We keep losing small fabricators who like the idea of a robot welder but can't give one a fixed cell. Their jobs are too big or too varied to carry to it. I want a welding station on wheels: a push cart with a six-axis arm and a complete 350 A water-cooled MIG/MAG set. The welder rolls it to the job, leads the torch along the seam by hand to teach it, and lets it run. Plan on 150 a year.

The arm carries 5 kg at 1,000 mm reach and turns each joint at 180°/s. The torch must get 700 mm past the end of the cart onto a 900 mm bench. For seams further off, two people should lift the arm away and set it straight on the steel job, without tools and under 45 kg. The tool end follows ISO 9409-1-50-4-M6. The cart has to pass a 900 mm doorway, be no longer than 1.7 m with the arm aside, and weigh under 300 kg without gas and wire. Put the push grips 0.85 to 1.1 m up. It plugs into a 400 V, 32 A three-phase socket. One stop button must kill both arm and arc. Shops are dusty, so IP54 for the arm and IP21 for the rest.

We buy the welder (286 wide, 620 long, 510 high on its skids) and the cooler (236 × 480 × 318). It also carries a 15 litre cylinder, 159 diameter and 930 tall, and a 300 mm spool of 1.2 mm wire. I'd like to sell at €45,000, so it can't cost over €26,000 to build. We're steel fabricators with a small machine shop. There's €20,000 for tooling in all, and two fitters to assemble.

**Design reasoning**

**What the arm and cart must hold**

The hardest pose is the arm stretched level with all 5 kg at the torch, 263 mm beyond the last axis, and the wrist pitched up until the torch is 1,300 mm from J2. With estimated link masses, and 0.5 kg for the tool ring and flange, J2 holds (8.9×0.20 + 3.8×0.74 + 1.8×0.89 + 1.8×1.0 + 0.5×1.0 + 5×1.30) × 9.81 ≈ 147 N m. By the same sum J3 holds about 68 N m and J4 about 22 N m.

The cart must not tip with the arm out sideways. Its locked feet stand 265 mm each side of the middle, so even 250 kg gives 250 × 9.81 × 0.265 = 650 N m against 147, and against J2's peak of 233.

**Arm at the front, welding set behind**

J1 stands 200 mm behind the front edge, with J2 at 710 mm. On a 900 mm bench the torch tip reaches √(893² − 570²) + 107 + 263 − 72 − 200 ≈ 785 mm past the cart. An arm in the middle of the cart would balance better, but would reach only about 215 mm past it. The arm's base plate is 374 mm deep, so it sits on a cabinet 400 mm deep that holds the switchgear.

Welder and cooler in line would need 400 + 620 + 480 + 159 = 1,659 mm with cabinet and cylinder. That leaves 41 mm of the 1.7 m for handles, hoses and gaps. Side by side they take 522 mm of a 620 mm deck, and the deck ends at 1,540 mm. The wire feeder stands on a shelf over the cooler. Over the welder, with the same gap above the case, the spool would have to be lifted 192 mm higher. The cylinder stands at the rear between the two push handles.

**An arm that lifts off**

Bolts would need tools and prepared holes in the customer's job. I use three switchable magnets under an aluminium plate with two carrying handles. Three stand without rocking on uneven steel.

J2's peak of 233 N m, tipping over the line through two magnets, pulls the third with 233 / 0.275 ≈ 850 N. Each is rated at 2,450 N on thick steel, so the cabinet's roof is 12 mm plate. Two Ø8 pins in the roof reach into the rear magnets. They take J1's torque (233 / 0.282 = 826 N each) and bring the arm back to its taught place.

With magnets alone, switches turned by mistake would let a working arm fall. So four M8 hand screws go through the base plate into the roof. With the magnets off, J2's peak asks at most 233 / 0.215 ≈ 1,080 N of one screw. That is about 30 MPa in an M8, and even class 4.6 yields at 240. The screws come out and the magnets go off only with the arm folded and held by its handles.

**Six axes from three joint sizes**

The reach is 485 + 408 + 107 = 1,000 mm. J2, J3 and J4 are parallel, and J5 and J6 follow square to each other.

Each joint is a T-shaped housing with a frameless motor, a hollow 100:1 strain wave unit with its own crossed roller bearing, a spring-applied brake and two encoders. Six tailored sizes would weigh less. Three sizes mean fewer patterns and jigs, and one wrist housing is made 450 times a year, which the build cost needs.

- J1 and J2: 151 N m rated, 233 peak. J1 lifts nothing on a level floor, but on a sloping job it takes part of J2's load.
- J3: 75 N m rated against 68.
- J4 to J6: 27 N m rated against 22 at J4, about 16 at J5 and 13 at J6.

The motors give 2.4, 1.25 and 0.5 N m, so through 100:1 the reducers are the limit. At 180°/s the motors turn at 3,000 rpm, and they are wound for 3,200 or more at 48 V. J2's brake holds 2.3 × 100 = 230 N m. At 233 N m the upper arm's Ø76/62 root sees about 10 MPa, so stiffness and casting set its wall.

**Power through the joints, welding hoses outside**

From J1 to J5, three loose leads (plus, minus and data) run through a tube in the middle of each joint and wind round each other as it turns. Side by side they measure 10.2 mm, inside a 14 mm bush in the large joints. The Ø26 torch hose pack would need far larger reducers, so it slides through two split rubber eyes outside the arm.

**One stop for arm and arc**

The stop buttons on the cabinet door and the teach pendant lie in series in both channels of a safety relay. It drops two contactors in the arm's 48 V supply and two in the welder's mains. The arm's bus empties into a shunt and the brakes close, whatever the software does.

**Teaching by hand**

A milled bracket on the tool flange carries the torch clamp, joystick, keys, display and enabling button, so the welder leads the torch and works its controls with one hand. The other holds the pendant's enabling switch, which the safety relay needs while teaching.

**Steel cart, cast arm**

The cart's frame is S235 tube and laser-cut sheet, welded and painted, which is our own trade. At 300 kg on the locked feet, the two 30 × 30 × 3 long tubes see 300 × 9.81 × 1.432 / 8 = 527 N m, or 106 MPa of S235's 235, without counting the deck. Each castor is rated at 200 kg, so three can carry the cart on a bad floor. The push handles are welded aside and bolted on with M6.

The arm has eight cast shapes. Dies for them would break the €20,000 tooling limit. Milling the base housing from solid would start from 5.3 kg of aluminium, most of it chips. Sand casting in A356 needs only patterns, and asks for cores and machined seats. Hubs, rear flanges and flat covers are turned from 6061. The deep wrist cover is the one moulded part: 450 a year from one small tool.

**Bought parts**

We buy the welding set, wire drive, motors, reducers, brakes, encoders, magnets, castors, floor locks, switchgear and pendant.

**Assembly and service**

Weld and coat the frame, then bolt on handles, castors and locks. Fit the wired equipment plate, doors and roof, then welder, cooler, shelf, feeder and cylinder. Each joint is built on the bench. The arm grows from the foot upward, each link clocked by a dowel, with the harness plugged in from the cover side. The finished arm is set on the roof's pins, and the hand screws follow. With the rear cover off, board, brake and motor encoder come out at the back.

**Check against the brief**

- 5 kg at 1,000 mm: to be tested. On estimated masses J2 needs 147 of its rated 151 N m and J3 68 of 75, which is too little in hand to call it met. Both sums must be redone with weighed links; if as little remains, the links must get lighter or the reducers larger.
- 180°/s: met by the motors' ratings, at 3,000 rpm. J1 and J2 have only 200 rpm in hand at 48 V, and about 160 on the extension lead.
- 700 mm past the cart: met, 785 mm at full stretch. At 700 mm the elbow can stay high enough to clear a bench that starts right at the cart: the upper arm passes bench height about 65 mm behind the cart's end.
- Lift-off under 45 kg: met on estimate, about 35 kg, without tools. Working away from the cart is met only as far as the 3 m hose pack goes, and where the job clamps find edges. The arm's supply lead has only about half a metre outside the cabinet, so a 3 m extension lead with 2 × 10 mm² and the data pair comes with the station. At 52 A it drops 52 × 0.0175 × 6 / 10 ≈ 0.55 V, which takes about 40 of J1's and J2's 200 rpm.
- ISO tool face: met, four M6 on a 50 mm circle, Ø63 outside, Ø31.5 recess.
- 900 mm doorway: met, 770 mm at most over the floor-lock pedals, and less with them raised for rolling, with the arm in line with the cart.
- 1.7 m length: met, 1,540 mm deck.
- Under 300 kg: to be weighed. The pieces add up to roughly 285 kg, and the cooler's 10 litres of water come on top. That leaves about 5 kg for the extension lead, job clamps and feeder cover, whose masses have to be worked out.
- Grip height: met, about 970 mm of the 850 to 1,100 asked.
- Welder, cooler, cylinder and spool: all fit, the first two on 522 of 620 mm, the cylinder's 159 mm in 520 between the handles, and the spool 53 mm above the feeder's tray.
- 32 A socket: to be tested. At 20 kVA the welder takes 29 A, leaving about 700 W on the arm's phase, or 320 W if the 24 V supply (120 W) and the cooler (260 W) draw on it too. That rules out fast moves under full arc, so the controller must hold the arm to welding speed while its arc command is on. The power this takes has to be worked out.
- Single stop: met by the circuit; to be tested.
- IP54 and IP21: to be tested on arm, welder, cooler and cabinet. IP21 is missed at the wire feeder, whose rolls and spool are open to fingers and drips. It needs a closed cover.
- €26,000: not costed; parts and hours must be priced before release. Three joint sizes, sand castings and a welded cart serve it.
- €20,000 tooling: not costed; patterns, core boxes and mould need quotes first. Patterns and a single mould serve it.
- 150 a year with two fitters: not shown. The hours per station, also in the machine shop, have to be worked out.

Weak spots:

- On a workpiece there are no pins. Friction at 0.2 holds about 270 N m against J1's 233, and only on thick, clean steel. So three hand clamps come with the station, one to fix the plate to the job at each magnet. The magnets' distances from J1 add up to 554 mm, so without their pull each clamp needs 233 / (0.2 × 0.554) ≈ 2,100 N for J1's peak and 850 N more for J2's. We choose clamps rated at 5,000 N that open to 120 mm. They go on once the arm is set down, and it must stand where all three can grip an edge.
- The joints have no hard stops. The controller alone keeps the arm off the cart and off itself. A hand can be caught there, so safety-rated position limits must open the stop relay first. That need is missed. It takes a dearer controller, and how this reads the joints' encoders safely and opens both channels of the relay has to be worked out.
- Nothing guards people near the arm as it runs without a fence. A risk assessment to ISO 10218-2 must settle what does.

The model below has the hand screws, but not the safety-rated limits, the guarding, the feeder's cover, the job clamps, the extension lead or the speed limit under arc. All of these must be in the design before you release it, and tested together with the hand screws.

design.py (build123d, millimetres) builds the pieces and their assembly, and ends with product, the parts list, where each made piece names the folder of its shop programs. Its other words: bodies: what moves as one, the first standing still; joins: how the copies of a body hold; joints: a tree, each at 0 in the pose drawn; stops: copies that meet at the end of a range; loops: pins that close a linkage; couples: gears, screws, belts and cables; cables: drawn only; order: each copy with the way it comes from, and how far; show: about six seconds of the product at work; yearly: how many are made in a year; spec: the ratings, loads, sizes and flows of such a product; drives: what moves each axis; tools: tool points with their payload. Part 1 of 5:

FILE: design.py
"""Mobile collaborative welding workstation: a push cart with a six-axis arm (5 kg, 1000 mm) and a MIG/MAG set."""

from collections import defaultdict
from dataclasses import dataclass
from functools import cache
from math import atan2, cos, degrees, hypot, radians, sin, sqrt, tan
from typing import NamedTuple

from build123d import *


# ---- Cart
CART_W, CART_L, DECK_Z, DECK_LIP, DECK_T = 620, 1540, 185, 40, 3
CABINET_D, ROOF_Z, ROOF_T = 400, 500, 12
TUBE, HEAVY_WALL, LIGHT_WALL = 30, 3, 2  # square tube of chassis, cabinet and handles
CROSS_TUBES = (18, 235, 600, 950, 1305, 1522)  # y of the chassis cross tubes
PAD_W, PAD_L, PAD_T = 84, 246, 10  # plate under each corner
CASTOR_X, CASTOR_Y, CASTOR_TRAIL, WHEEL_D, WHEEL_W = 265, 178, 32, 100, 32
CASTOR_BOLTS, LOCK_BOLTS, MOUNT_T = (60, 80), (46, 76), 4
LOCK_Y, LOCK_FOOT_D, LOCK_PIVOT, LOCK_SWING = 54, 80, (-20, -26), 43
LOCK_CRANK, LOCK_PAST, LOCK_RISE = 60, 5, 2  # trodden down, the crank stands past centre and the wheels are this far off the floor
DOOR_T, DOOR_DEPTH, DOOR_GAP, DOOR_INSET, DOOR_PIVOT, DOOR_SWING = 1.5, 18, 3, 1, (15, 10), 121
LATCH_IN, LATCH_Z, LATCH_W, LATCH_H = 45, 316, 22, 62
VENT, VENT_CUT, VENT_AT = 150, 125, (120, 303)  # along the right door and above the floor
BUTTON_WINDOW, BUTTON_AT, BUTTON_STEP, BUTTON_TRAY_D = (190, 46), (218, 411), 52, 14
HATCH, HATCH_AT, HATCH_TRAY_D = (74, 78), (66, 408), 30
HANDLE_X, HANDLE_Y, HANDLE_BACK, HANDLE_TOP = 275, 1243, 1440, 1005
HANDLE_KNEE_Y, HANDLE_TIE_Z, HANDLE_SHOE, SHOE_BOLTS = 1310, 565, (50, 80), (10, 58)  # the bolts: inboard of the upright, and apart
TAB_T, TAB_BOLT, TAB_END = 4, 12, 11  # shoes and tabs that hold the handles; a tab's bolt from its tube and from its end
GRIP_SPAN, GRIP_H = 140, 52
HOOK_D, HOOK_DROP, HOOK_OUT, HOOK_BEND, HOOK_R, HOOK_PAIR = 8, 92, 48, 112, 14, 16
HOOKS = ((1282, 1000), (1358, 575))  # y and top of each pair of cable hooks
RAIL_W, RAIL_Z, RAIL_END = 20, 435, 1290
BAR_Z = 727
SHELF_X, SHELF_W, SHELF_Z, SHELF_LIP, SHELF_T = 122, 240, 612, 18, 3
BACKREST_Y, BACKREST_T, BACKREST_TOP, BACKREST_WING_TOP, BACKREST_EDGE_TOP = 1291, 3, 968, 895, 860
BACKREST_FLAT, BACKREST_WING, BACKREST_EDGE = 45, 98, 50
STRAP_SLOTS, STRAP_Z = (360, 500, 640, 780), 570
GAS_D, GAS_TOP = 159, 1115
WELDER, WELDER_AT = (286, 620, 490), (-145, 490)  # width, length, height; middle of its front face
WELDER_SEAM = 270
COOLER, COOLER_AT = (236, 480, 298), (150, 665)
COUPLINGS = (82, (258, 280))  # x and heights of the cooler's water couplings
UNIT_FEET = 20  # welder and cooler stand this high on their skids
FEEDER_W, FEEDER_L, FEEDER_AT, FEEDER_T, FEEDER_FEET, FEEDER_TRAY = 204, 410, (128, 618), 2, 8, 20
FEEDER_BROW, FEEDER_TOP, FEEDER_RIDGE, FEEDER_BACK, FEEDER_RIM = 205, 280, 145, 222, 26
SPINE_X, SPINDLE_AT, DRIVE_AT = 8, (390, 205), (172, 105)  # in the feeder: x of its middle wall; y and z on that
SPOOL_W = 103  # wire spool 300 to EN ISO 544
GROMMET_AT, CLIP_AT, CLIP_EYE = (44, 142), (392, 52), (0, -18, 13.5)  # on the middle wall: the gas hose's way, and the welding lead's clip
SPINE_T, RIB_W, RIB_STRIP = 3, 40, 18  # the rib behind the spindle: its post, and its strip across the tray
INSULATOR_T, WIRE_D, ROLL_D, ROLL_GAP, ROLL_PAIRS = 20, 1.2, 34, 0.3, 64  # wire drive
WELD_LEAD, POWER_LEAD = 17, 16  # 70 mm2 for the arc; the mains, the welder's and the arm's cable
STOWAGE, STOWAGE_AT, STOWAGE_T = (440, 140, 60), (-5, 1218), 2  # tray behind the welder for plug, work clamp and pendant
PANEL, PANEL_Z, PANEL_Y, PANEL_T = (440, 240), 322, 372, 4  # equipment plate in the cabinet
DIN_RAILS, EARTH_AT = {"DIN rail": (0, 65, 400), "Short DIN rail": (-100, -56, 200)}, (205, 0)  # middle and length of the mounting rails, and the earth screw
SUPPLY_Y = 124  # the arm's supply lies on the cabinet's floor

# ---- Magnetic base
J1_Y, MAGNET, MAGNET_H, PLATE_T = 200, 64, 62, 10
MAGNETS = ((0, -160, 0), (160, 115, 125), (-160, 115, -125))  # x, y from the first axis, and turn
MAGNET_PIN, MAGNET_PIN_Y, MAGNET_PIN_OUT = (8, 16), 23, 6  # two pins in the roof reach into the soles of the rear magnets
ROOF_THREADS = 200  # square of M8 holes round the first axis, for the hand screws that hold the base plate
HAND_SCREW_L = 80  # through plate and magnets' height, and 8 into the roof
CARRY_X, CARRY_Y, CARRY_SPAN, CARRY_H = 168, -22, 126, 56
FOOT_D, FOOT_PCD, FOOT_RIM, FOOT_PIN_R, FOOT_SOCKET_Z, FOOT_SPOT_FACE = 172, 152, 11, 76, 40, 29

# ---- Arm
J2_Z, SHOULDER, UPPER_ARM, ELBOW, FOREARM, WRIST = 710, 140, 485, 142, 408, 107
BLEND = 3  # between a housing's barrel and its spigot
GAP = 0.5  # between a housing and the link that it turns
PLAY = 0.1  # comes off a pilot, on its diameter
TIGHT = 0.02  # interference of a press fit
LEAD_IN = 0.5
STRETCH = 1.021  # a rubber band's seat is this much wider than the band
OUTPUT_Z = 2  # the reducer's output face stands this far out of its housing
ARM_D, ARM_BORE, ARM_FLANGE_T, ARM_PILOT = (76, 60), (62, 50), (11, 20), 4  # shoulder end, elbow end
FOREARM_D, FOREARM_BORE, FOREARM_SEAT, FOREARM_SEAT_D = (75, 50), (58, 40), 24, 66
ELBOW_R, ELBOW_WALL, ELBOW_CORE, ELBOW_SOCKET, ELBOW_MITRE, CAP_SCREW_Z = 44.5, 5.5, 72, 72, 6, 38
RING_L, RING_BORE, RING_PCD, FLANGE_T, FLANGE_BOSS = 34, 60, 74, 14, 5
ISO_D, ISO_PCD, ISO_RECESS, ISO_PIN = 63, 50, 31.5, 6  # tool face to ISO 9409-1-50-4-M6
BRACKET_W, BRACKET_PLATE, BRACKET_BOX, BRACKET_KNEE, BRACKET_END, BRACKET_SLOPE, BRACKET_COVER = 52, 7, (63, 25), 130, 225, 33, 2
JOYSTICK_Y, SIDE_BUTTON_Y, CLAMP_H, CLAMP_BORE, CLAMP_NOSE = 92, 110, 26, 22, 30
TORCH_KEY, TORCH_KEY_IN = (4, 28), 2  # a dowel in the clamp reaches this far into the sleeve's keyway
TORCH_Y, NECK_D, NECK_DROP, NECK_R, NECK_BEND, NECK_TAIL, NOZZLE_L = 263, 15, 86, 75, 35, 18, 84
HOSE_D, HOSE_EYE, HOSE_STRAP = 26, (28, 36), (2, 16)  # torch hose pack, and the eyes and straps that carry it
GASKET_T, GASKET_GAP = 0.5, 0.4  # as cut and as squeezed
RIVET_NUTS, RIVET_HEAD = {5: (7, 12.5, 5.5), 6: (9, 14.5, 6.5)}, 0.6  # hole, length and thread's length
BOARD_T, BEARING_W, WASHER_H, BRAKE_H, ENCODER_H, POSTS = 2, 7, 2, 12, 6.5, (18, 10)
RETAINER_T, ENCODER_PILOT, TUBE_BEARING_W, GUIDE_BUSH = 6, 1, 4, (1, 5)  # the bush's flange and sleeve
HEAT_BLOCK, HEAT_SCREWS, GAP_PAD = (8, 36), 28, (1.2, 1)  # under a bridge; the pad as cut and as squeezed
LOBE_W, LOBE_ARC, LOBE_WALL = 13, 64, 3  # pockets that thin a wrist's wall between the cover's screws
CUP_WALL, CUP_DRAFT, CUP_BOSS = 2.5, 0.35, 7.4  # the moulded wrist covers; the draft comes off a radius
CLOCK_PIN, CLOCK_PIN_OUT = (3, 8), 3.5  # the dowel that clocks a link on its hub
PIN_FIT, PIN_PLAY, PIN_LAND = 0.01, 0.03, 0.2  # a diamond pin's shank over its size, its head under its own, and its lands as a part of the head: it takes up 0.075 each way
OUTPUT_PLAY = 0.03  # of a reducer's h7 output in the hub's H7 pilot
LOCK_WASHERS = {4: (4.3, 7, 0.5), 8: (8.4, 13, 0.8)}  # ribbed, under short screws: bore, outside and thickness as pressed flat
HEAVY_LEAD, LIGHT_LEAD, PHASE_LEAD = 4, 2.2, 2  # 6 mm2; 1.5 mm2 or the CAN pair; a motor's


@dataclass(frozen=True)
class Joint:
    """One size of joint. Its axis is z, the housing's front face is z = 0, the output looks to +z and the side spigot to +x."""

    name: str
    od: float
    front: float  # front face to the spigot's axis
    length: float
    cover: float
    spigot: float  # outside of the link that sits on this joint's hub
    band: float
    # from here on: the inside
    hub: float
    hub_top: float
    hub_screws: tuple  # thread, count, length
    reducer: int  # frame size
    flange: tuple  # diameter, thickness, bolt circle, thread
    body: tuple  # diameter, length behind the flange, output face before it
    output: tuple  # diameter, bolt circle, thread, count
    pin: tuple  # diamond pin between output and hub: diameter of its shank, length
    input: tuple  # diameter, bolt circle, thread; the reducer's maker makes this end to order
    screws: tuple  # lengths of those through the reducer's flange, the hub and the rotor shaft
    bore: float
    tube: tuple  # cable tube: diameter, wall, outside of its bearing
    motor: tuple  # stator diameter, stack, end winding, stator bore, rotor bore
    tail: float  # rotor shaft under its bearing
    chamber: float
    brake: float
    posts: float  # radius of the standoffs
    drive: str  # names its board and retainer
    board: tuple  # diameter, centre hole
    sockets: tuple  # for the harness from the spigot, the harness from the tube and the motor, then the others
    encoder: float
    small: float  # thread of the small screws
    way: float  # width of the cable way
    torque: tuple  # motor; at the joint, which the reducer limits: rated, peak
    winding: tuple  # rpm at 48 V and amperes, at the motor's rated torque
    grams: tuple  # reducer, motor, brake

    seat = property(lambda j: OUTPUT_Z - j.body[2])
    body_end = property(lambda j: j.seat - j.body[1])
    input_end = property(lambda j: j.body_end - 3)
    stack_top = property(lambda j: j.input_end - 4)
    stack_end = property(lambda j: j.stack_top - j.motor[1])
    floor = property(lambda j: j.stack_end - j.motor[2] - 2.5)
    pilot_top = property(lambda j: j.floor + 1.5)
    bearing_top = property(lambda j: j.stack_end - 3)
    bearing = property(lambda j: (j.tail, j.tail + 12, BEARING_W))
    lip = property(lambda j: j.bearing_top - BEARING_W - WASHER_H)
    web = property(lambda j: j.lip - 1.5)
    ring_top = property(lambda j: j.board_z + 5)
    board_z = property(lambda j: j.web - POSTS[0])
    plate_z = property(lambda j: j.board_z - BOARD_T - POSTS[1])
    encoder_z = property(lambda j: j.plate_z - ENCODER_PILOT)
    tube_end = property(lambda j: j.plate_z - RETAINER_T)
    tube_bore = property(lambda j: j.tube[0] - 2 * j.tube[1])
    tube_seat = property(lambda j: j.tube[0] - 2)
    tube_bearing = property(lambda j: (j.tube_seat, j.tube[2], TUBE_BEARING_W))
    lead = property(lambda j: HEAVY_LEAD if "Link socket" in j.sockets else LIGHT_LEAD)
    run = property(lambda j: j.chamber / 2 - 2.5)  # the harness runs along the chamber's wall at this radius
    clock_r = property(lambda j: j.hub / 2 - 3)
    mouth = property(lambda j: j.flange[0] + 1)
    band_seat = property(lambda j: j.spigot - 4)
    screw_z = property(lambda j: GAP + j.band / 2)
    cover_r = property(lambda j: j.chamber / 2 + 3)
    pin_head = property(lambda j: j.pin[0] + 1)  # its shoulder and the floor of its hole keep the pin in place
    relief = property(lambda j: 2 * j.small + 8)  # room round the rear flange's screws for the chucks of drill, tap and driver


LARGE = Joint("Large", od=116, front=65, length=127, cover=3, spigot=113, band=14, hub=100, hub_top=13, hub_screws=(5, 8, 14),
              reducer=32, flange=(110, 22, 102, 4), body=(90, 7, 34), output=(76, 57, 4, 12), pin=(5, 16), input=(50, 41, 3), screws=(30, 16, 30),
              bore=26, tube=(22, 3, 27), motor=(85, 23, 5.5, 63, 51), tail=30, chamber=102, brake=64, posts=37, drive="Arm", board=(98, 27),
              sockets=("Link socket", "Tube socket", "Motor socket", "Brake socket", "Encoder socket"), encoder=42, small=3, way=24,
              torque=(2.4, 151, 233), winding=(3200, 21), grams=(2400, 655, 200))
MEDIUM = Joint("Medium", od=102, front=65, length=127, cover=3, spigot=100, band=12, hub=86, hub_top=11, hub_screws=(4, 8, 12),
               reducer=25, flange=(94, 13, 84, 3), body=(76, 12, 24), output=(62, 46, 4, 12), pin=(4, 14), input=(40, 34, 2.5), screws=(20, 12, 25),
               bore=21, tube=(19, 2.5, 23), motor=(70, 18, 5, 51, 40), tail=25, chamber=88, brake=54, posts=37, drive="Elbow", board=(84, 22),
               sockets=("Link socket", "Small tube socket", "Motor socket", "Brake socket", "Encoder socket"), encoder=35, small=3, way=20,
               torque=(1.25, 75, 110), winding=(4100, 14), grams=(1200, 340, 140))
SMALL = Joint("Small", od=85, front=52, length=103, cover=36, spigot=82.5, band=10, hub=72, hub_top=9, hub_screws=(3, 8, 10),
              reducer=17, flange=(80, 7, 74, 3), body=(64, 9, 18), output=(54, 40, 3, 12), pin=(3, 12), input=(33, 27.5, 2.5), screws=(12, 10, 18),
              bore=16, tube=(14, 2, 18), motor=(60, 10, 4.5, 43, 33), tail=20, chamber=72, brake=46, posts=29.5, drive="Wrist", board=(68, 17),
              sockets=("Small link socket", "Small tube socket", "Small motor socket", "Brake socket", "Encoder socket", "Tool port"), encoder=32, small=2.5, way=18,
              torque=(0.5, 27, 37), winding=(4000, 5.5), grams=(480, 192, 100))


class Socket(NamedTuple):
    """The side spigot of a housing: it takes the hub of another joint, or the flange of the upper arm."""

    d: float
    reach: float
    pilot: float
    pocket: float
    hub_of: Joint = None
    pcd: float = 0


SHOULDER_SOCKET = Socket(LARGE.spigot, SHOULDER - LARGE.front - GAP, LARGE.hub, 84, LARGE)
LOWER_SOCKET = Socket(104, 68, 70, 70, pcd=90)
UPPER_SOCKET = Socket(100, 58, 64, 64, pcd=83)
WRIST_SOCKET = Socket(SMALL.spigot, WRIST - SMALL.front - GAP, SMALL.hub, 60, SMALL)

CHASSIS_Z = DECK_Z - DECK_T - TUBE / 2
CHASSIS_X = CART_W / 2 - DECK_T - TUBE / 2
CASTOR_H = CHASSIS_Z - TUBE / 2 - PAD_T
POST_X = (CART_W - TUBE) / 2
POST_H = ROOF_Z - ROOF_T - DECK_Z
DOOR_H = POST_H - TUBE - 2 * DOOR_GAP
PLATE_Z = ROOF_Z + MAGNET_H + PLATE_T
FOOT_H = J2_Z - LARGE.front - GAP - PLATE_Z
J3_Z = J2_Z + UPPER_ARM
FOREARM_X = ELBOW - SHOULDER
J4_Y = J1_Y - FOREARM
J5_X = FOREARM_X - WRIST
J6_Y = J4_Y - WRIST
TOOL_Z = J3_Z - SMALL.front - RING_L - FLANGE_T - FLANGE_BOSS
ARM_L = UPPER_ARM - LOWER_SOCKET.reach - UPPER_SOCKET.reach
FOREARM_L = FOREARM - ELBOW_SOCKET - WRIST_SOCKET.reach
ELBOW_REACH = ELBOW - MEDIUM.front - GAP
BRACKET_DROP = round((BRACKET_END - BRACKET_KNEE) * tan(radians(BRACKET_SLOPE)))

# Metric screws: pitch, clearance hole, cap head, countersunk head
THREADS = {2.5: (0.45, 2.9, 4.5, 5.5), 3: (0.5, 3.4, 5.5, 6.72), 4: (0.7, 4.5, 7, 8.96), 5: (0.8, 5.5, 8.5, 11.2),
           6: (1, 6.6, 10, 13.44), 8: (1.25, 9, 13, 17.92), 16: (1.5, 17, 24, 0), 20: (1.5, 21, 30, 0)}
X, Y, Z = Vector(1, 0, 0), Vector(0, 1, 0), Vector(0, 0, 1)
CUT = Mode.SUBTRACT


# ---------------------------------------------------------------- Sketches and features

def outline(points, plane=Plane.XY, chamfered=False):
    """A face through corner points. A third number rounds that corner; in a turned section it chamfers it, and a negative one rounds it."""
    ends, flat = [], [Vector(*p[:2]) for p in points]
    for k, p in enumerate(flat):
        size = points[k][2] if len(points[k]) > 2 else 0
        a, b = (flat[k - 1] - p).normalized(), (flat[(k + 1) % len(flat)] - p).normalized()
        half = radians(a.get_angle(b)) / 2
        if not size:
            ends.append((p,))
        elif chamfered and size > 0:
            ends.append((p + a * size, p + b * size))
        else:
            back = abs(size) / tan(half)
            ends.append((p + a * back, p + (a + b).normalized() * abs(size) * (1 / sin(half) - 1), p + b * back))
    edges = []
    for corner, following in zip(ends, ends[1:] + ends[:1]):
        if len(corner) > 1:
            edges.append(Edge.make_three_point_arc(*corner) if len(corner) == 3 else Edge.make_line(*corner))
        if (corner[-1] - following[0]).length > 1e-6:
            edges.append(Edge.make_line(corner[-1], following[0]))
    face = Face(Wire(edges))
    return plane * (face if face.normal_at().Z > 0 else -face)


def half_section(points):
    """(radius, z) corners of a turned piece."""
    return outline(points, Plane.XZ, chamfered=True)


def rectangle(x, y, r=0, plane=Plane.XY):
    return outline([(x[0], y[0], r), (x[1], y[0], r), (x[1], y[1], r), (x[0], y[1], r)], plane)


def both(size, middle=0):
    return middle - size / 2, middle + size / 2


def mirrored(points):
    """The right half of an outline, completed by its left half."""
    return [*points, *((-p[0], *p[1:]) for p in reversed(points))]


def polar(r, angle, z=0):
    return Vector(r * cos(radians(angle)), r * sin(radians(angle)), z)


def circle(r, count, start=0, z=0):
    return [polar(r, start + 360 * k / count, z) for k in range(count)]


def corners(size, z=0, middle=(0, 0)):
    return [Vector(x, y, z) for x in both(size[0], middle[0]) for y in both(size[1], middle[1])]


def point(place, p=(0, 0, 0)):
    return (place * Pos(p)).position


def turned(place, way):
    return point(place, way) - place.position


def frame(origin, x_dir=None, z_dir=Z):
    return Plane(origin=Vector(origin), x_dir=x_dir, z_dir=z_dir).location


def bent_path(drop, r, angle, tail):
    """Down from the origin, round a bend toward +x, and on."""
    start, middle, end = (Vector(r, -drop) + polar(r, 180 + a) for a in (0, angle / 2, angle))
    return Wire([Edge.make_line((0, 0), start), Edge.make_three_point_arc(start, middle, end), Edge.make_line(end, end + polar(tail, angle - 90))])


def block(x, y, z, r=0, mode=Mode.ADD):
    extrude(rectangle(sorted(x), sorted(y), r, Plane.XY.offset(min(z))), abs(z[1] - z[0]), dir=Z, mode=mode)


def rod(start, way, d, length, mode=Mode.ADD):
    add(Solid.make_cylinder(d / 2, length, Plane(start, z_dir=way)), mode=mode)


def ring(inner, outer, z, edge=0):
    revolve(half_section([(inner / 2, z[0], edge), (outer / 2, z[0], edge), (outer / 2, z[1], edge), (inner / 2, z[1], edge)]), Axis.Z)


def lead_in(at, out, d, size=LEAD_IN):
    """Chamfers the mouth of a bore."""
    add(Solid.make_cone(d / 2 - 0.5, d / 2 + size + 0.5, size + 1, Plane(Vector(at) - out * (size + 0.5), z_dir=out)), mode=CUT)


class Drilling(NamedTuple):
    """One hole, from its mouth along its axis."""

    at: Vector
    along: Vector
    d: float
    depth: float
    blind: bool = False
    thread: float = 0
    thread_depth: float = 0
    sink: float = 0
    bore: tuple = ()
    reamed: bool = False


def clearance(at, along, m, depth, sink=0, bore=0):
    return Drilling(Vector(at), along, THREADS[m][1], depth, sink=sink, bore=(THREADS[m][2] + (1 if m > 3 else 0.5), bore) if bore else ())


def tapped(at, along, m, depth, blind=True):
    pitch = THREADS[m][0]
    return Drilling(Vector(at), along, round(m - pitch, 2), depth + 3 * pitch * blind, blind, m, depth)


def reamed(at, along, d, depth, blind=True):
    return Drilling(Vector(at), along, d, depth, blind, reamed=True)


def drill(holes):
    """Cuts the holes; threads stand at their major diameter."""
    tools = []
    for h in holes:
        r = (h.thread or h.d) / 2
        points = [(0, 1), (r, 1)]
        if h.sink:
            points = [(0, 1), (h.sink / 2 + 1, 1), (r, r - h.sink / 2)]
        if h.bore:
            points = [(0, 1), (h.bore[0] / 2, 1), (h.bore[0] / 2, -h.bore[1]), (r, -h.bore[1])]
        if h.thread and h.blind:
            points += [(r, -h.thread_depth), (h.d / 2, -h.thread_depth)]
        points += [(h.d / 2, -h.depth), (0, -h.depth - 0.3 * h.d)] if h.blind else [(r, -h.depth - 0.8), (0, -h.depth - 0.8)]
        tools.append(Plane(h.at, z_dir=-h.along) * Solid.revolve(half_section(points), 360, Axis.Z))
    add(tools, mode=CUT)


class Sheet(NamedTuple):
    """A sheet metal piece: its flat, and its bends from the outermost in, each as (middle of the line, way to the flange, angle, length)."""

    flat: Sketch
    t: float
    bends: tuple = ()
    holes: tuple = ()  # drilled after bending


def allowance(t, angle=90):
    """Length of a bend in the flat; the inside radius is the thickness."""
    return radians(abs(angle)) * 1.38 * t


def flange(edge, height, t):
    """For a square flange with its outside at edge: where its bend starts, its bend line and its end in the flat."""
    start = edge - 2 * t
    return start, start + allowance(t) / 2, start + allowance(t) + height - 2 * t


def folded(sheet):
    t, solid = sheet.t, Solid.extrude(sheet.flat.face(), Z * sheet.t)
    for at, way, angle, span in sheet.bends:
        wide = allowance(t, angle)
        frame = Plane(Vector(*at) - way * wide / 2, x_dir=way, z_dir=Z).location
        local = frame.inverse() * solid
        beyond = lambda x: Solid.make_box(2000, span + 0.2, 2000, Plane((x, -span / 2 - 0.1, -1000)))
        hinge = Axis((0, 0, 2 * t if angle > 0 else -t), (0, -1 if angle > 0 else 1, 0))
        roots = [f for s in (local & beyond(0)).solids() for f in s.faces() if f.bounding_box().max.X < 1e-4]
        arcs = [Solid.revolve(f, abs(angle), hinge) for f in roots]
        legs = [(Pos(-wide, 0, 0) * s).rotate(hinge, abs(angle)) for s in (local & beyond(wide)).solids()]
        solid = frame * local.cut(beyond(0)).solids()[0].fuse(*arcs, *legs).solid()
    return solid


def sheet_piece(sheet):
    with BuildPart() as piece:
        add(folded(sheet))
        if sheet.holes:
            drill(sheet.holes)
    return piece.part


class Tube(NamedTuple):
    """A length of rectangular tube along x from 0, with its mitres and holes."""

    length: float
    wall: float = HEAVY_WALL
    w: float = TUBE
    mitres: tuple = (0, 0)
    holes: tuple = ()


def tube_piece(tube):
    with BuildPart() as piece:
        with BuildSketch(Plane.YZ.offset(-TUBE)):
            RectangleRounded(tube.w, TUBE, tube.wall + 1)
            RectangleRounded(tube.w - 2 * tube.wall, TUBE - 2 * tube.wall, 1, mode=CUT)
        extrude(amount=tube.length + 2 * TUBE)
        for x, mitre, keep in zip((0, tube.length), tube.mitres, (Keep.TOP, Keep.BOTTOM)):
            split(bisect_by=Plane((x, 0, 0), z_dir=polar(1, -mitre)), keep=keep)
        if tube.holes:
            drill(tube.holes)
    return piece.part


def turned_piece(section, holes=()):
    with BuildPart() as piece:
        revolve(section, Axis.Z)
        if holes:
            drill(holes)
    return piece.part


# ---------------------------------------------------------------- Standard parts

def hexagon(across, z, height, mode=Mode.ADD):
    extrude(outline([tuple(p)[:2] for p in circle(across / sqrt(3), 6)], Plane.XY.offset(z)), height, dir=Z, mode=mode)


def make_screw(standard, m, length):
    """ISO 4762 cap, ISO 7380 button, ISO 10642 countersunk or ISO 4017 hexagon head."""
    r, key = m / 2, {2.5: 2, 3: 2.5, 4: 3, 5: 4, 6: 5, 8: 6}[m]
    cap, sunk, button = THREADS[m][2] / 2, THREADS[m][3] / 2, {3: 2.85, 4: 3.8, 5: 4.75, 6: 5.25}.get(m, m)
    head, top = {"ISO4762": ([(r, 0), (cap, 0), (cap, m, m / 10)], m),
                 "ISO7380": ([(r, 0), (button, 0), (button, 0.1 * m), (0.8 * button, 0.35 * m), (0.45 * button, 0.55 * m)], 0.55 * m),
                 "ISO10642": ([(r, r - sunk), (sunk, 0)], 0),
                 "ISO4017": ([(r, 0)], 0)}[standard]
    with BuildPart() as screw:
        revolve(half_section([(0, -length), (r, -length, m / 10), *head, (0, top)]), Axis.Z)
        if standard == "ISO4017":
            hexagon(2 * cap, 0, 0.66 * m)
        else:
            hexagon(key if standard == "ISO4762" else 0.8 * key, top - 0.4 * m, m, CUT)
    return screw.part


def make_dowel(d, length):
    return turned_piece(half_section([(0, 0), (d / 2, 0, 0.5), (d / 2, length, 0.5), (0, length)]))


def make_ring(inner, outer, z, edge=0):
    with BuildPart() as piece:
        ring(inner, outer, z, edge)
    return piece.part


def make_lock_washer(m):
    """Its ribs are not drawn."""
    bore, outside, t = LOCK_WASHERS[m]
    return make_ring(bore, outside, (0, t))


def make_panel_nut(d, across, height):
    with BuildPart() as nut:
        hexagon(across, 0, height)
        rod((0, 0, 0), Z, d, height, CUT)
    return nut.part


def make_lock_nut():
    """ISO 7040 M6."""
    with BuildPart() as nut:
        hexagon(10, 0, 5.2)
        revolve(half_section([(0, 5.2), (4.7, 5.2), (4, 7), (0, 7)]), Axis.Z)
        rod((0, 0, 0), Z, 6, 7, CUT)
    return nut.part


def rivet_hole(at, along, m):
    return Drilling(Vector(at), along, RIVET_NUTS[m][0], HEAVY_WALL)


def make_rivet_nut(m):
    """With a reduced head on z = 0; its collar is not drawn."""
    hole, length, threaded = RIVET_NUTS[m]
    end, neck, r = RIVET_HEAD - length, 0.4 * hole, hole / 2
    return turned_piece(half_section([(m / 2, end), (r, end, 0.4), (r, 0), (r + 0.45, 0), (r + 0.45, RIVET_HEAD), (neck, RIVET_HEAD), (neck, end + threaded), (m / 2, end + threaded)]))


def standoff_thread(m, length):
    return [tapped((0, 0, length), -Z, m, min(length - 3, 6))]


def make_standoff(m, length):
    with BuildPart() as post:
        hexagon(2 * m - 0.5, 0, length)
        rod((0, 0, 0), -Z, m, 5)
        drill(standoff_thread(m, length))
    return post.part


# ---------------------------------------------------------------- Joints

def hub_screw_holes(j, end, toward, first):
    """Countersunk holes round a link's mouth, under its band. end: the middle of the mouth; toward: out of it; first: a way across it."""
    m, count, _ = j.hub_screws
    head, middle = THREADS[m][3], Vector(end) - toward * (j.screw_z - GAP)
    ways = [first.rotate(Axis((0, 0, 0), toward), 360 * (k + 0.5) / count) for k in range(count)]
    return [clearance(middle + w * j.band_seat / 2, -w, m, (j.band_seat - j.hub) / 2, sink=head + 0.7) for w in ways]


def hub_threads(j, z):
    m, count, length = j.hub_screws
    return [tapped(w * j.hub / 2 + Z * z, -w, m, length - (j.band_seat - j.hub) / 2 + 2) for w in circle(1, count, 180 / count)]


def clock_hole(j, shoulder, side, along, depth=CLOCK_PIN_OUT + 1):
    """For the dowel between a hub's face and the shoulder of the link on it."""
    return reamed(Vector(shoulder) + side * j.clock_r, along, CLOCK_PIN[0], depth)


def mouth(j, z, way=1):
    """Section of a link's mouth at z, from the outer edge of its shoulder out over the seat of the band."""
    shoulder = z - way * (j.hub_top - GAP)
    return [(j.hub / 2, shoulder), (j.hub / 2, z, 0.5), (j.band_seat / 2, z), (j.band_seat / 2, z - way * j.band)]


def housing_bores(j):
    """The steps of the barrel from the front: (diameter, z of the step's floor)."""
    return [(j.mouth, -5), (j.flange[0] + 0.4, j.seat), (j.body[0], j.body_end - 1), (j.motor[0] + 0.05, j.stack_end),
            (j.motor[0] - 2, j.floor), (j.chamber, -j.length)]


def socket_bores(j, s):
    """The steps of the side spigot from its mouth: (diameter, x of the step's floor)."""
    beside_reducer = j.front - s.pocket / 2 < 3 - j.seat
    pocket = (s.pocket, j.flange[0] / 2 + 3.2 if beside_reducer else j.chamber / 2 + 2.5)
    return [(s.pilot, s.reach - s.hub_of.hub_top + GAP), pocket] if s.hub_of else [pocket]


def cable_way(j, s):
    """The slot from the spigot into the rear chamber: z of both centres, x of its floor."""
    return -j.front - 5, -j.front - s.pocket / 2 + j.way / 2 + 1, j.run - j.lead / 2 - 1


def lobes(j):
    """Pockets in the chamber's wall, on z = 0: a relief at each screw of the rear flange, and in a wrist long ones on all sides but the spigot's."""
    r = j.od / 2 - LOBE_WALL - LOBE_W / 2
    with BuildSketch(mode=Mode.PRIVATE) as pockets:
        with Locations(*[p for p in rear_screws(j, 0) if j is not SMALL or p.X > 0]):
            Circle(j.relief / 2)
        if j is SMALL:
            for angle in (90, 180, 270):
                SlotArc(Edge.make_three_point_arc(*(polar(r, angle + a * LOBE_ARC / 2) for a in (-1, 0, 1))), LOBE_W)
    return pockets.sketch


def flange_screws(j, z):
    return circle(j.flange[2] / 2, 12, 15, z)


def rear_screws(j, z):
    return [polar((j.chamber + j.motor[0]) / 4 - 0.2, a, z) for a in (30, 150, 210, 330)]


def housing_holes(j, s):
    front = [tapped(p, -Z, j.flange[3], 2 * j.flange[3] + 2) for p in flange_screws(j, j.seat)]
    rear = [tapped(p, Z, j.small, 7.5) for p in rear_screws(j, j.floor)] + [tapped(p, Z, j.small, 8) for p in circle(j.cover_r, 4, 45, -j.length)]
    if s.hub_of:
        return front + rear + hub_screw_holes(s.hub_of, (s.reach, 0, -j.front), X, Z) + [clock_hole(s.hub_of, (socket_bores(j, s)[0][1], 0, -j.front), -Y, -X)]
    return (front + rear + [tapped((s.reach, p.X, p.Y - j.front), -X, 5, 11.5) for p in circle(s.pcd / 2, 8, 22.5)]
            + [reamed((s.reach, -s.pcd / 2, -j.front), -X, 6, 5)])


def housing(j, s):
    steps, z = [], 0
    for d, floor in housing_bores(j):
        steps += [(d / 2, z), (d / 2, floor)]
        z = floor
    for k in (4, 6):  # lead-ins for reducer and stator
        steps[k] += (0.4,)
    first, last, floor = cable_way(j, s)
    with BuildPart() as casting:
        rod((0, 0, 0), -Z, j.od, j.length)
        rod((0, 0, -j.front), X, s.d, s.reach)
        fillet(casting.edges().filter_by(GeomType.BSPLINE), BLEND)
        revolve(half_section([(0, 0), *steps, (0, -j.length)]), Axis.Z, mode=CUT)
        lead_in((0, 0, 0), Z, j.mouth)
        for d, x in socket_bores(j, s):
            rod((x, 0, -j.front), X, d, s.reach, CUT)
        lead_in((s.reach, 0, -j.front), X, s.pilot)
        if s.hub_of:
            with BuildSketch(Plane.YZ.offset(s.reach)):
                with Locations((0, -j.front)):
                    Circle(s.d / 2 + 1)
                    Circle(s.hub_of.band_seat / 2, mode=CUT)
            extrude(amount=-s.hub_of.band, mode=CUT)
        with BuildSketch(Plane.YZ.offset(floor)):
            with Locations((0, (first + last) / 2)):
                SlotCenterToCenter(first - last, j.way, rotation=90)
        extrude(amount=s.reach - floor, mode=CUT)
        extrude(Pos(0, 0, j.floor) * lobes(j), j.length + j.floor, dir=-Z, mode=CUT)
        drill(housing_holes(j, s))
    return casting.part


def make_base_housing():
    return housing(LARGE, SHOULDER_SOCKET)


def make_shoulder_housing():
    return housing(LARGE, LOWER_SOCKET)


def make_elbow_housing():
    return housing(MEDIUM, UPPER_SOCKET)


def make_wrist_housing():
    return housing(SMALL, WRIST_SOCKET)


def reducer_flange_holes(j):
    return [clearance(p, -Z, j.flange[3], j.flange[1]) for p in flange_screws(j, j.seat + j.flange[1])]


def output_threads(j):
    return [tapped(p, -Z, j.output[2], 11) for p in circle(j.output[1] / 2, j.output[3], 0, OUTPUT_Z)]


def torque_pin(j, z):
    """The pilot centres the hub on the reducer's output; this one pin clocks it, and backs up the grip of the screws."""
    return polar(j.output[0] / 2 - j.pin[0], 45, z)


def make_diamond_pin(j):
    """Its round shank stands on z = 0. The head below bears on two lands toward +y and -y, and is relieved along x, the way to the joint's axis."""
    d, half = j.pin[0], j.pin[1] / 2
    shank, head, land = (d + PIN_FIT) / 2, (j.pin_head - PIN_PLAY) / 2, PIN_LAND * j.pin_head / 2
    with BuildPart() as pin:
        revolve(half_section([(0, -half), (head, -half, 0.5), (head, 0), (0, 0)]), Axis.Z)
        extrude(outline(mirrored([(land, -head), (d / 2 + 0.1, 0), (land, head)])), half, dir=-Z, mode=Mode.INTERSECT)
        revolve(half_section([(0, 0), (shank, 0), (shank, half, 0.5), (0, half)]), Axis.Z)
    return pin.part


def input_threads(j):
    return [tapped(p, Z, j.input[2], 7) for p in circle(j.input[1] / 2, 4, 45, j.input_end)]


def make_reducer_case(j):
    r, rim, top = j.body[0] / 2, j.flange[0] / 2, OUTPUT_Z - 3
    return turned_piece(half_section([(j.input[0] / 2 + 0.4, j.body_end), (r, j.body_end, 0.8), (r, j.seat), (rim, j.seat, 0.6), (rim, j.seat + j.flange[1], 0.5),
                                      (r, j.seat + j.flange[1]), (r, top, 0.8), (j.output[0] / 2 + 0.4, top), (j.output[0] / 2 + 0.4, j.body_end + 11),
                                      (j.bore / 2 + 3.4, j.body_end + 11), (j.bore / 2 + 3.4, j.body_end + 8.4), (j.input[0] / 2 + 0.4, j.body_end + 8.4)]), reducer_flange_holes(j))


def make_reducer_output(j):
    with BuildPart() as disc:
        ring(j.bore + 6.8, j.output[0] - OUTPUT_PLAY, (j.body_end + 11.3, OUTPUT_Z), 0.6)
        drill(output_threads(j) + [reamed(torque_pin(j, OUTPUT_Z), -Z, j.pin_head, j.pin[1] / 2)])
    return disc.part


def make_wave_generator(j):
    r = j.bore / 2
    return turned_piece(half_section([(r, j.input_end), (j.input[0] / 2, j.input_end, 0.5), (j.input[0] / 2, j.body_end + 8), (r + 3, j.body_end + 8),
                                      (r + 3, OUTPUT_Z - 1), (r, OUTPUT_Z - 1)]), input_threads(j))


def make_stator_stack(j):
    with BuildPart() as stack:
        ring(j.motor[3], j.motor[0], (j.stack_end, j.stack_top))
        with Locations((0, 0, (j.stack_end + j.stack_top) / 2)):
            with PolarLocations(j.motor[3] / 2, 18):
                Box(2.4, 1.2, j.motor[1], mode=CUT)  # slot mouths
    return stack.part


def make_stator_windings(j):
    with BuildPart() as windings:
        for z in (j.stack_top, j.stack_end - j.motor[2]):
            ring(j.motor[3] + 2.6, j.motor[0] - 4.2, (z, z + j.motor[2]), 1)
        with Locations((0, 0, j.stack_top + j.motor[2]), (0, 0, j.stack_end - j.motor[2])):
            with PolarLocations((j.motor[0] + j.motor[3]) / 4, 18, 10):
                Box(14, 1, 1.4 * j.motor[2], mode=CUT)  # between the coils
    return windings.part


def make_rotor(j):
    with BuildPart() as rotor:
        ring(j.motor[4], j.motor[3] - 1.2, (j.stack_end - 2, j.stack_top + 2))
        with Locations((0, 0, (j.stack_end + j.stack_top) / 2)):
            with PolarLocations(j.motor[3] / 2 - 0.6, 20):
                Box(4, 0.5, j.motor[1] + 4, mode=CUT)  # between the magnets
    return rotor.part


def bearing_seat(j):
    """Ground to m5."""
    return j.tail + 0.014


def encoder_seat(j):
    return j.tail - 2 + TIGHT


def rotor_shaft_section(j, grinding=0):
    seat, collar, tail, step = j.motor[4] / 2 - 0.02, j.motor[4] / 2 + 2.5, bearing_seat(j) / 2 + grinding, j.stack_end + 1
    shoulder, ring_seat = j.tail / 2 + 1.2, encoder_seat(j) / 2 + grinding
    return half_section([(j.bore / 2, j.input_end, 0.3), (j.input[0] / 2, j.input_end), (j.input[0] / 2, j.input_end + 2, 0.3), (collar, j.input_end + 2, 0.3),
                         (collar, j.stack_top + 2), (seat, j.stack_top + 2), (seat, step, 0.5), (shoulder, step), (shoulder, j.bearing_top), (tail, j.bearing_top),
                         (tail, j.ring_top, 0.3), (ring_seat, j.ring_top), (ring_seat, j.ring_top - 3, 0.3), (j.bore / 2, j.ring_top - 3)])


def rotor_shaft_holes(j):
    return [clearance(p, Z, j.input[2], j.input_end - j.stack_end - 1) for p in circle(j.input[1] / 2, 4, 45, j.stack_end + 1)]


def shaft_flat(j):
    """The flat that drives the brake disc: its distance from the axis, and its two ends."""
    return j.tail / 2 - 0.8, (j.ring_top, j.web - 1)


def make_rotor_shaft(j):
    x, z = shaft_flat(j)
    with BuildPart() as shaft:
        revolve(rotor_shaft_section(j), Axis.Z)
        block((x, x + 2), both(j.tail), z, mode=CUT)
        drill(rotor_shaft_holes(j))
    return shaft.part


def make_bearing_inner(bore, od, width):
    with BuildPart() as race:
        ring(bore, bore + 0.32 * (od - bore), (0, width), 0.3)
        with Locations(*circle((bore + od) / 4, 12, 0, width / 2)):
            Sphere((od - bore) / 7.5)
    return race.part


def make_bearing_outer(bore, od, width):
    with BuildPart() as race:
        ring(bore + 0.6 * (od - bore), od, (0, width), 0.3)
        with Locations(Z * width / 2):
            Torus((bore + od) / 4, (od - bore) / 7.5 + 0.05, mode=CUT)
    return race.part


def make_wave_washer(j):
    """Four waves, drawn 0.2 into the bearing that they press on."""
    inner, outer, t, h = j.bearing[1] - 5.5, j.bearing[1] - 1, 0.5, WASHER_H + 0.2
    r = (inner + outer) / 4
    upper = sorted(mirrored([(2, h), (0.7 * r - 1, t), (0.7 * r + 1, t), (r - 1, h), (outer / 2 + 1, h)]))
    with BuildPart() as washer:
        ring(inner, outer, (0, h))
        extrude(outline(upper + [(x, z - t) for x, z in reversed(upper)], Plane.XZ), outer, both=True, mode=Mode.INTERSECT)
    return washer.part


def rear_flange_section(j):
    seat, pilot, rim = j.bearing[1] / 2, j.motor[0] / 2 - 1.03, j.chamber / 2 - 0.3
    return half_section([(seat, j.bearing_top, 0.5), (seat + 3.2, j.bearing_top, 0.5), (seat + 3.2, j.pilot_top), (pilot, j.pilot_top, 0.4), (pilot, j.floor),
                         (rim, j.floor, 0.4), (rim, j.web, 0.4), (seat - 3, j.web), (seat - 3, j.lip), (seat, j.lip)])


LEAD_BUSH = (5, 6)  # its bore, and the hole that it is squeezed into
BOARD_TURN, PHASE_TURN, BRAKE_TURN = 105, 146, 220  # a drive board's x points to its bridge; where the leads of motor and brake pass its rim


def brake_screws(j, z):
    return circle(j.brake / 2 - 3, 3, 0, z)


def lead_at(j, z):
    """Where the motor's leads pass the rear flange."""
    return polar(j.brake / 2 + 2, PHASE_TURN, z)


def post_spots(j, z):
    return circle(j.posts, 3, 60, z)


def heat_block_place(j):
    """On the rear flange beside the brake, under the bridge of the board."""
    return frame(polar((j.brake + HEAT_BLOCK[0] + 1) / 2, BOARD_TURN, j.web), polar(1, BOARD_TURN), -Z)


def rear_flange_holes(j):
    t = j.pilot_top - j.web
    cooling = [point(heat_block_place(j), (0, y, 0)) for y in both(HEAT_SCREWS) if j is not SMALL]
    return ([clearance(p, Z, j.small, t) for p in rear_screws(j, j.web)] + [tapped(p, Z, j.small, t, False) for p in post_spots(j, j.web)]
            + [tapped(p, Z, 2.5, t if j.brake / 2 - 4.5 > j.bearing[1] / 2 + 3.2 else j.bearing_top - j.web, False) for p in brake_screws(j, j.web)]
            + [tapped(p, Z, 2.5, t, False) for p in cooling] + [Drilling(lead_at(j, j.web), Z, LEAD_BUSH[1], t)])


def rear_flange_notch(j):
    return rectangle((j.chamber / 2 - 9.5, j.chamber / 2 + 6), both(16), 4, Plane.XY.offset(j.web))


def make_rear_flange(j):
    with BuildPart() as plate:
        revolve(rear_flange_section(j), Axis.Z)
        extrude(rear_flange_notch(j), j.pilot_top - j.web, mode=CUT)
        drill(rear_flange_holes(j))
    return plate.part


def make_lead_bush():
    return make_ring(LEAD_BUSH[0], LEAD_BUSH[1] + 0.4, (0, 5))


def brake_holes(j):
    return [clearance(p, Z, 2.5, BRAKE_H) for p in brake_screws(j, j.web - BRAKE_H)]


def make_brake_body(j):
    r, hub, disc, z = j.brake / 2, j.tail / 2 + 3.4, j.brake / 2 - 5.5, j.web
    return turned_piece(half_section([(hub, z), (r, z, 0.5), (r, z - BRAKE_H, 0.5), (hub, z - BRAKE_H), (hub, z - 10.4), (disc, z - 10.4), (disc, z - 7.8), (hub, z - 7.8)]), brake_holes(j))


def make_brake_disc(j):
    with BuildPart() as disc:
        rod((0, 0, j.web - 1.5), -Z, j.tail + 6, BRAKE_H - 1.5)
        rod((0, 0, j.web - 8), -Z, j.brake - 11.6, 2.2)
        with BuildSketch(Plane.XY.offset(j.web)):
            Circle(j.tail / 2 + 0.02)
            with Locations((shaft_flat(j)[0] + 0.02 + 2, 0)):
                Rectangle(4, j.tail, mode=CUT)
        extrude(amount=-BRAKE_H, mode=CUT)
    return disc.part


def puller_threads(j):
    return [tapped(p, Z, 2.5, 3, False) for p in circle(j.tail / 2 + 1.8, 2, 90, j.ring_top - 3)]


def make_encoder_ring(j):
    """Pressed against the rotor shaft's shoulder; two screws draw it off when the brake is changed."""
    with BuildPart() as disc:
        ring(j.tail - 2, j.tail + 14, (j.ring_top - 3, j.ring_top), 0.2)
        drill(puller_threads(j))
    return disc.part


HEAT_BLOCK_H = POSTS[0] - GAP_PAD[1]


def heat_block_outline():
    return rectangle(both(HEAT_BLOCK[0]), both(HEAT_BLOCK[1]), 1)


def heat_block_holes():
    return [clearance((0, y, HEAT_BLOCK_H), -Z, 2.5, HEAT_BLOCK_H, bore=6) for y in both(HEAT_SCREWS)]


def make_heat_block():
    """Leads the heat of a bridge into the rear flange, and so into the housing."""
    with BuildPart() as bridge:
        extrude(heat_block_outline(), HEAT_BLOCK_H)
        drill(heat_block_holes())
    return bridge.part


def make_gap_pad():
    with BuildPart() as pad:
        block(both(HEAT_BLOCK[0]), both(HEAT_BLOCK[1]), (HEAT_BLOCK_H, HEAT_BLOCK_H + GAP_PAD[0]), 1)
    return pad.part


class Port(NamedTuple):
    """A keyed socket with its plug. All stand on the cover's side of their board, where a finger reaches them."""

    angle: float
    size: tuple  # across, along the rim, high
    pins: tuple  # place along the rim, hole


HEAVY_PINS, LIGHT_PINS = ((-6.6, 2.8), (6.6, 2.8), (-1.3, 0.8), (1.3, 0.8)), ((-4.4, 1.6), (4.4, 1.6), (-1, 0.7), (1, 0.7))
SIGNAL_PINS = ((-3, 0.7), (-1, 0.7), (1, 0.7), (3, 0.7))
PORTS = {"Link socket": Port(0, (9, 20, 15), HEAVY_PINS), "Small link socket": Port(0, (6, 13, 11), LIGHT_PINS),
         "Tube socket": Port(272, (9, 20, 22), HEAVY_PINS), "Small tube socket": Port(272, (6, 13, 10), LIGHT_PINS),
         "Motor socket": Port(BOARD_TURN, (6, 16, 10), ((-5, 2), (0, 2), (5, 2))), "Small motor socket": Port(BOARD_TURN, (6, 11, 9), ((-3.6, 1.3), (0, 1.3), (3.6, 1.3))),
         "Brake socket": Port(205, (4, 6, 6), ((-1.25, 0.8), (1.25, 0.8))), "Encoder socket": Port(330, (4, 8, 6), SIGNAL_PINS), "Tool port": Port(243, (4, 9, 7), SIGNAL_PINS)}


def bend_radius(d):
    return 3 * d + 0.5


def port_r(j, name):
    """The plug of the link socket looks outward, and stands a bend's radius inside the harness."""
    across = PORTS[name].size[0]
    return j.run - bend_radius(j.lead) - across / 2 if name == j.sockets[0] else j.board[0] / 2 - max(5, across / 2 + 1.5)


def board_holes(j):
    return circle(j.posts, 3, BOARD_TURN - 60)


def board_outline(j):
    """With a notch in the rim for the harness, and one for the motor's leads."""
    notches = ((0, j.run - j.lead / 2 - 0.6, 2 * j.lead + LIGHT_LEAD + 2), (PHASE_TURN, j.board[0] / 2 - PHASE_LEAD, 4 * PHASE_LEAD))
    with BuildSketch(mode=Mode.PRIVATE) as disc:
        Circle(j.board[0] / 2)
        for angle, floor, width in notches:
            add(rectangle((floor, floor + 10), both(width), 1.2).rotate(Axis.Z, BOARD_TURN - angle), mode=CUT)
    return disc.sketch


def make_drive_board(j):
    with BuildPart() as board:
        with BuildSketch():
            add(board_outline(j))
            Circle(j.board[1] / 2, mode=CUT)
            with Locations(*board_holes(j)):
                Circle(j.small / 2 + 0.1, mode=CUT)
            for name in j.sockets:
                for along, hole in PORTS[name].pins:
                    with Locations(Vector(port_r(j, name), -along).rotate(Axis.Z, BOARD_TURN - PORTS[name].angle)):
                        Circle(hole / 2, mode=CUT)
        extrude(amount=BOARD_T)
    return board.part


def make_socket(name):
    w, l, h = PORTS[name].size
    with BuildPart() as socket:
        block(both(w), both(l), (0, h), 0.5)
        block(both(w / 2), (l / 2, l / 2 + 0.8), (h / 3, h - 1))  # latch
    return socket.part


def encoder_threads(j):
    return [tapped(p, Z, 2.5, 4) for p in circle(j.encoder / 2 - 3, 3, 60, j.encoder_z)]


def make_output_encoder_body(j):
    """It reads its ring across 0.6 of air."""
    with BuildPart() as body:
        ring(j.tube_seat + 3.8, j.encoder - 0.03, (j.encoder_z, j.encoder_z + ENCODER_H), 0.3)
        drill(encoder_threads(j))
    return body.part


def make_output_encoder_hub(j):
    """Bonded against the tube's shoulder. It passes through the rotor shaft, so hub and tube draw out as one."""
    return make_ring(j.tube_seat + 0.02, j.tube_seat + 2.6, (j.encoder_z + 0.5, j.encoder_z + ENCODER_H), 0.2)


def retainer_outline(j):
    with BuildSketch(mode=Mode.PRIVATE) as star:
        Circle(j.encoder / 2 + 2)
        with PolarLocations(j.posts / 2, 3, 60):
            SlotCenterToCenter(j.posts, 8)
        fillet([v for v in star.vertices() if abs(hypot(v.X, v.Y) - j.encoder / 2 - 2) < 0.01 and abs(v.Y) > 0.01], 4.5)
    return star.sketch


def retainer_bores(j):
    """For the encoder and for the bearing, and the hole in the lip: (diameter, z of the floor)."""
    return [(j.encoder, j.encoder_z), (j.tube[2] - TIGHT, j.encoder_z - TUBE_BEARING_W), (j.tube[2] - 2.5, j.tube_end)]


def retainer_holes(j):
    return ([clearance(p, Z, j.small, RETAINER_T) for p in post_spots(j, j.tube_end)]
            + [clearance(Vector(h.at.X, h.at.Y, j.tube_end), Z, 2.5, RETAINER_T) for h in encoder_threads(j)])


def make_retainer(j):
    """Carries the cable tube's tail in a bearing, and centres the output encoder on that bearing."""
    with BuildPart() as retainer:
        extrude(Pos(0, 0, j.tube_end) * retainer_outline(j), RETAINER_T, dir=Z)
        for d, floor in retainer_bores(j):
            rod(Z * floor, Z, d, RETAINER_T, CUT)
        lead_in(Z * j.encoder_z, Z, retainer_bores(j)[1][0], 0.3)
        drill(retainer_holes(j))
    return retainer.part


def hub_section(j):
    r, skirt, pilot = (j.hub - PLAY) / 2, j.body[0] / 2 + 1, j.output[0] / 2
    return half_section([(j.tube_seat / 2, OUTPUT_Z, 0.3), (pilot, OUTPUT_Z), (pilot, -0.5, 0.4), (skirt, -0.5), (skirt, -5.5, 0.4), (r, -5.5, 0.8),
                         (r, j.hub_top, 0.6), (j.tube_seat / 2, j.hub_top, 0.3)])


def hub_bolts(j):
    return [clearance(p, -Z, j.output[2], j.hub_top - OUTPUT_Z, bore=j.output[2] + 0.4) for p in circle(j.output[1] / 2, j.output[3], 0, j.hub_top)]

def hub_holes(j):
    return (hub_bolts(j) + [reamed(torque_pin(j, j.hub_top), -Z, j.pin[0], j.hub_top - OUTPUT_Z, False)]
            + [clock_hole(j, Z * j.hub_top, Y, -Z, CLOCK_PIN[1] - CLOCK_PIN_OUT + 0.5)] + hub_threads(j, j.screw_z))


def make_hub(j):
    return turned_piece(hub_section(j), hub_holes(j))


def cable_tube_section(j):
    """Its front seat is pressed into the hub; its rear seat slides in the bearing."""
    r, bore, front, rear, shoulder = j.tube[0] / 2, j.tube_bore / 2, (j.tube_seat + TIGHT) / 2, j.tube_seat / 2 - 0.01, j.encoder_z + ENCODER_H
    return half_section([(bore, j.tube_end), (rear, j.tube_end, 0.3), (rear, shoulder), (r, shoulder), (r, OUTPUT_Z), (front, OUTPUT_Z), (front, j.hub_top, 0.3), (bore, j.hub_top)])


def make_cable_tube(j):
    return turned_piece(cable_tube_section(j))


def make_guide_bush(j):
    """Keeps the harness off the ends of the cable tube."""
    (flange_t, sleeve), r = GUIDE_BUSH, j.tube_bore / 2
    return turned_piece(half_section([(r - 1, -sleeve, 0.3), (r, -sleeve, 0.3), (r, 0), (r + 1, 0), (r + 1, flange_t), (r - 1, flange_t, -1.5)]))


def make_seal(j):
    r, lip = j.mouth / 2 + 0.15, j.hub / 2 - 0.4
    return turned_piece(half_section([(r, -1), (r, -5), (r - 1.2, -5), (r - 1.2, -2.2), (lip + 1.4, -2.2), (lip + 1.2, -4.4), (lip, -4.4), (lip, -3.4), (lip + 0.6, -1)]))


def make_band(j):
    return make_ring(round(j.band_seat / STRETCH, 1), j.spigot, (GAP, GAP + j.band))


def cover_section(j):
    """On its own face z = 0, looking up. The flat covers have a shallow spigot; the deep one is a cup."""
    r, inside = j.od / 2, j.chamber / 2
    if j.cover < 10:
        return half_section([(0, 0.5), (inside - 3, 0.5), (inside - 3, -2.5), (inside - 0.3, -2.5, 0.5), (inside - 0.3, 0), (r, 0), (r, j.cover - 0.5, 0.4), (0, j.cover - 0.5)])
    top, inside = j.cover - 0.5, r - CUP_WALL
    return half_section([(0, top - CUP_WALL), (inside - CUP_DRAFT, top - CUP_WALL, -1), (inside, 0), (r, 0), (r - CUP_DRAFT, top, -1.2), (0, top)])


def cover_holes(j):
    spots = circle(j.cover_r, 4, 45, j.cover - 0.5)
    if j.cover < 10:  # the screws of the flat covers
        return [clearance(p, -Z, 3, j.cover - 0.5, sink=THREADS[3][3] + 0.1) for p in spots]
    return [Drilling(p, -Z, 2.7, j.cover - 0.5, bore=(4.8, 6)) for p in spots]


def make_cover(j):
    with BuildPart() as cover:
        revolve(cover_section(j), Axis.Z)
        if j is SMALL:
            with Locations(*circle(j.cover_r - 1.1, 4, 45)):
                Cone(CUP_BOSS / 2, CUP_BOSS / 2 + CUP_DRAFT, j.cover - 2, align=(Align.CENTER, Align.CENTER, Align.MIN))
            for h in cover_holes(j):  # on tapered core pins
                r, head, floor = h.d / 2, h.bore[0] / 2, -h.bore[1]
                pin = half_section([(0, 0), (head + 0.1, 0), (head, floor), (r, floor), (r + CUP_DRAFT, -h.depth), (0, -h.depth)])
                add(Pos(h.at) * Solid.revolve(pin, 360, Axis.Z), mode=CUT)
        else:
            drill(cover_holes(j))
    return cover.part


def gasket_sheet(j):
    with BuildSketch() as flat:
        Circle(j.od / 2 - 0.2)
        Circle(j.chamber / 2 + 0.2, mode=CUT)
        add(lobes(j), mode=CUT)
        with PolarLocations(j.cover_r, 4, 45):
            Circle(j.small / 2 + 0.1, mode=CUT)
    return Sheet(flat.sketch, GASKET_T)


def make_gasket(j):
    return sheet_piece(gasket_sheet(j))


# ---- The made pieces of the three joint sizes

def make_large_rotor_shaft():
    return make_rotor_shaft(LARGE)


def make_large_hub():
    return make_hub(LARGE)


def make_large_rear_flange():
    return make_rear_flange(LARGE)


def make_large_cable_tube():
    return make_cable_tube(LARGE)


def make_large_cover():
    return make_cover(LARGE)


def make_large_gasket():
    return make_gasket(LARGE)


def make_large_band():
    return make_band(LARGE)


def make_medium_rotor_shaft():
    return make_rotor_shaft(MEDIUM)


def make_medium_hub():
    return make_hub(MEDIUM)


def make_medium_rear_flange():
    return make_rear_flange(MEDIUM)


def make_medium_cable_tube():
    return make_cable_tube(MEDIUM)


def make_medium_cover():
    return make_cover(MEDIUM)


def make_medium_gasket():
    return make_gasket(MEDIUM)


def make_medium_band():
    return make_band(MEDIUM)


def make_small_rotor_shaft():
    return make_rotor_shaft(SMALL)


def make_small_hub():
    return make_hub(SMALL)


def make_small_rear_flange():
    return make_rear_flange(SMALL)


def make_small_cable_tube():
    return make_cable_tube(SMALL)


def make_small_cover():
    return make_cover(SMALL)


def make_small_gasket():
    return make_gasket(SMALL)


def make_small_band():
    return make_band(SMALL)


def make_arm_drive_board():
    return make_drive_board(LARGE)


def make_arm_retainer():
    return make_retainer(LARGE)


def make_elbow_drive_board():
    return make_drive_board(MEDIUM)


def make_elbow_retainer():
    return make_retainer(MEDIUM)


def make_wrist_drive_board():
    return make_drive_board(SMALL)


def make_wrist_retainer():
    return make_retainer(SMALL)


# ---------------------------------------------------------------- Links

FOOT_FLARE = [(LARGE.spigot / 2, FOOT_RIM + 7, -34), (FOOT_D / 2, FOOT_RIM, -2), (FOOT_D / 2, 0)]
FOOT_PIN, FOOT_PIN_DEPTH, FOOT_SLOT_L = 6, 5, 8  # one dowel stands in a hole and the other in a slot that points at it
FOOT_INSIDE = [(64, 0), (64, 6, -4), (49, 24, -8), (47, 50, -3), (42, 54)]


def foot_section():
    return half_section([(FOOT_INSIDE[-1][0], FOOT_H - LARGE.hub_top + GAP), *mouth(LARGE, FOOT_H), (LARGE.spigot / 2, FOOT_H - LARGE.band), *FOOT_FLARE, *FOOT_INSIDE])


def foot_holes():
    return ([Drilling(p, -Z, 8.5, 30, bore=(16, 30 - FOOT_RIM + 1)) for p in circle(FOOT_PCD / 2, 4, 45, 30)] + [reamed(X * FOOT_PIN_R, Z, FOOT_PIN, FOOT_PIN_DEPTH)]
            + hub_screw_holes(LARGE, Z * FOOT_H, Z, X) + [clock_hole(LARGE, Z * (FOOT_H - LARGE.hub_top + GAP), Y, -Z)])


def foot_slot():
    with BuildSketch(mode=Mode.PRIVATE) as slot:
        with Locations((-FOOT_PIN_R, 0)):
            SlotOverall(FOOT_SLOT_L, FOOT_PIN)
    return slot.face()


def foot_socket():
    """Spot face and thread of the harness socket, at the rear."""
    return tapped((0, LARGE.spigot / 2 - 2.5, FOOT_SOCKET_Z), -Y, 20, 9, False)


def make_foot():
    with BuildPart() as foot:
        revolve(foot_section(), Axis.Z)
        rod(foot_socket().at, Y, FOOT_SPOT_FACE, 40, CUT)
        extrude(foot_slot(), FOOT_PIN_DEPTH, dir=Z, mode=CUT)
        drill(foot_holes() + [foot_socket()])
    return foot.part


def make_harness_socket():
    with BuildPart() as socket:
        rod((0, 0, 0), -Z, 20, 8)
        hexagon(24, 0, 4)
        rod((0, 0, 4), Z, 23, 10)
        rod((0, 0, 14), Z, 27, 12)
        rod((0, 0, 26), Z, 22, 10)
    return socket.part


def upper_arm_section():
    (low, high), (d0, d1) = ARM_FLANGE_T, ARM_D
    lower, upper, rim = (LOWER_SOCKET.pilot - PLAY) / 2, (UPPER_SOCKET.pilot - PLAY) / 2, UPPER_SOCKET.d / 2 - 1.5
    return half_section([(ARM_BORE[0] / 2, -ARM_PILOT), (lower, -ARM_PILOT, 0.6), (lower, 0), (LOWER_SOCKET.d / 2, 0), (LOWER_SOCKET.d / 2, low, -1), (d0 / 2, low, -1),
                         (d1 / 2, ARM_L - high, -3), (rim, ARM_L - high), (rim, ARM_L), (upper, ARM_L), (upper, ARM_L + ARM_PILOT, 0.6), (ARM_BORE[1] / 2, ARM_L + ARM_PILOT)])
